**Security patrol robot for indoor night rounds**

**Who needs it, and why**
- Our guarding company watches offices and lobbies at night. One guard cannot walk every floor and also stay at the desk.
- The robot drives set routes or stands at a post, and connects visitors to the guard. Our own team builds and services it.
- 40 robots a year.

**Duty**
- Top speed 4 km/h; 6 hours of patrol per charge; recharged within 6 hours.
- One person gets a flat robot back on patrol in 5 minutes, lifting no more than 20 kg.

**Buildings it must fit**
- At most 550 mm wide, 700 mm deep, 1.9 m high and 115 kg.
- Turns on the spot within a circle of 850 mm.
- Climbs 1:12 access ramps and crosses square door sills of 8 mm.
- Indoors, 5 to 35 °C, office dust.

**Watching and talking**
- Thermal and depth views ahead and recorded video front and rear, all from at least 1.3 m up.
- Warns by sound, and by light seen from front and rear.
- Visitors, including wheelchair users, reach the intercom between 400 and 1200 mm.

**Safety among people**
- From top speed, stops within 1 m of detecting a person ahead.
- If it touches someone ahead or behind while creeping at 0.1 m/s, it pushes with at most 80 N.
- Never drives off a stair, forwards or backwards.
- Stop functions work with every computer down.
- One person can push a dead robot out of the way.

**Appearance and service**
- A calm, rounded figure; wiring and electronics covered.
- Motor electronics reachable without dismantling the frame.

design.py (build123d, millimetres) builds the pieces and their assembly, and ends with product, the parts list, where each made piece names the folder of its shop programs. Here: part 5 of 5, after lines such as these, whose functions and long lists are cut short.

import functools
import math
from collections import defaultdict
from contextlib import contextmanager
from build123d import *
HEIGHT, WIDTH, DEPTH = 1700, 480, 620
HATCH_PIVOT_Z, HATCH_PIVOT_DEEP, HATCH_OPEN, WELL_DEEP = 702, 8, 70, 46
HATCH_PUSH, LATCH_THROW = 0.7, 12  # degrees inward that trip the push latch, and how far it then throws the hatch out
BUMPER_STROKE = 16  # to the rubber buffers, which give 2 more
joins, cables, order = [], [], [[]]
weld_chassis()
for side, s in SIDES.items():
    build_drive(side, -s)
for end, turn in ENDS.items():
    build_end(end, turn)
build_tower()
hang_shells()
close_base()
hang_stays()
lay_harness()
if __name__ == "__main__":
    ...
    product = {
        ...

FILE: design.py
        # Supply. Battery 25.6 V 80 Ah, 60 A fuse: 75 A socket, 10 mm2 lead, main switch, fuse block, and back from its minus bar, which is bonded to the frame.
        #   Its gauge tells the navigation computer charge and temperature by CAN; the patrol ends at 20%, after 1640 Wh. Every lead to a load carries its own return.
        #   A patrol takes 230 W (loads 170, converters 15, switchgear and logic 12, rolling 33), and so lasts 7.1 h.
        # Charging 29 V 14 A, 5 h: inlet, 2 x 2.5 mm2, two-pole charge relay. Plus goes on by 2.5 mm2, the 20 A charge fuse beside the battery socket and 0.1 m of 10 mm2, so ahead
        #   of the main switch; minus by 2.5 mm2 to the minus bar. The charger feeds the relay's coil through one pilot contact and its lead, against the inlet's minus,
        #   so the bare inlet is dead; its plug bridges the other two, and the safety controller then locks the drives.
        # Drives 25.6 V, 21 A rated and 48 A for a second: 30 A fuse, 2 x 2.5 mm2, contactor, two drivers; each driver has a motor lead
        #   (11 A rated, 32 A peak), a brake lead (24 V 0.3 A) and an encoder lead.
        # 19 V 7.9 A: image computer, which feeds the head's depth and thermal cameras by USB.
        # 12 V 12.5 A: navigation computer (CAN to the drivers; USB to both low cameras and the inertial sensor), router, interface board,
        #   and the PoE switch, which takes the scanners' data and feeds both dome cameras and the intercom; the intercom drives the loudspeaker.
        # The interface board makes 5 V 0.1 A for its logic and both sonars, switches 12 V to four light strips, four flashing corner lamps and the buzzer, and feeds two fans.
        # Stop circuit 25.6 V 5 A: the safety controller feeds and reads both scanners, six side sensors, four drop sensors and the slope sensor, and takes both wheels' encoder signals, four bumper
        #   switches, six touch edges, two stop buttons, the hatch switch and the charge pilot. It needs no computer, and picks the scanners' fields by the wheels' speeds.
        #   A broken field ramps the drives down at 1 m/s2: from 1.11 m/s that is 0.17 m of reaction and 0.62 m of braking, in a field of 1.2 m, which leaves room for a foot
        #   ahead of the leg that is seen. Speed is held to 0.3 m/s in reverse, and to 0.1 m/s near things; the brakes then stop it within 10 of the bumper's 16 mm
        #   (1.5 to open the switch, 5.5 in the 55 ms of controller and brake, 2.5 of braking). While the hatch is open it neither drives nor turns, and calls a guard.
        #   The sills hide a wedge beside each skirt from the scanners. The side sensors watch it to x = 485, beyond the corners' sweep of 369: with anything there
        #   it may not turn on the spot, and steers at 10 degrees a second at most, which stops within the skirt edge's overtravel.
        #   The drop sensors read the floor 0.6 m or more beyond each castor; a long or missing reading stops travel that way, within 0.4 m from top speed.
        #   Where the floor slopes more than 2 degrees the speed is held to 0.8 m/s, from which the brakes stop it within 0.4 m down a 1:12 ramp too.
        #   A touch, a drop, a button or too much speed opens the contactor and both drivers' torque-off inputs, and the spring brakes close (200 N, 2 m/s2);
        #   cameras and radio stay on, and the navigation computer is told. After a touch or a drop the robot may creep away from that side, and goes on once it is free;
        #   a stop button needs the key switch (left). The controller's lead to each driver also feeds that driver's logic and brake output.
        # Brake release 24 V, 2 A fuse: while the key is held (right), the module's own reserve feeds both brake coils through the drivers' release terminals, past all
        #   electronics, so staff can push a dead robot. The key springs back, and the brakes have no levers. Before each patrol the motors try the closed brakes.
        "cables": cables,
        "order": order[0],
        "show": [
            {"move": {"roll": 600}, "seconds": 2},
            {"move": {"front bumper": BUMPER_STROKE}, "light": True, "seconds": 0.5},
            {"move": {"front bumper": 0, **{f"caster {k}": 180 for k in (1, 2, 3, 4)}}, "seconds": 0.7},
            {"move": {"roll": 0}, "seconds": 1.5},
            {"move": {"hatch": -HATCH_PUSH}, "seconds": 0.2},
            {"move": {"hatch": HATCH_OPEN}, "seconds": 1},
            {"move": {"hatch": 0}, "seconds": 0.8},
        ],
        "spec": {"size": [WIDTH, DEPTH, HEIGHT], "grams": 100000, "volts": 25.6, "watts": 230, "run_hours": 6},
    }
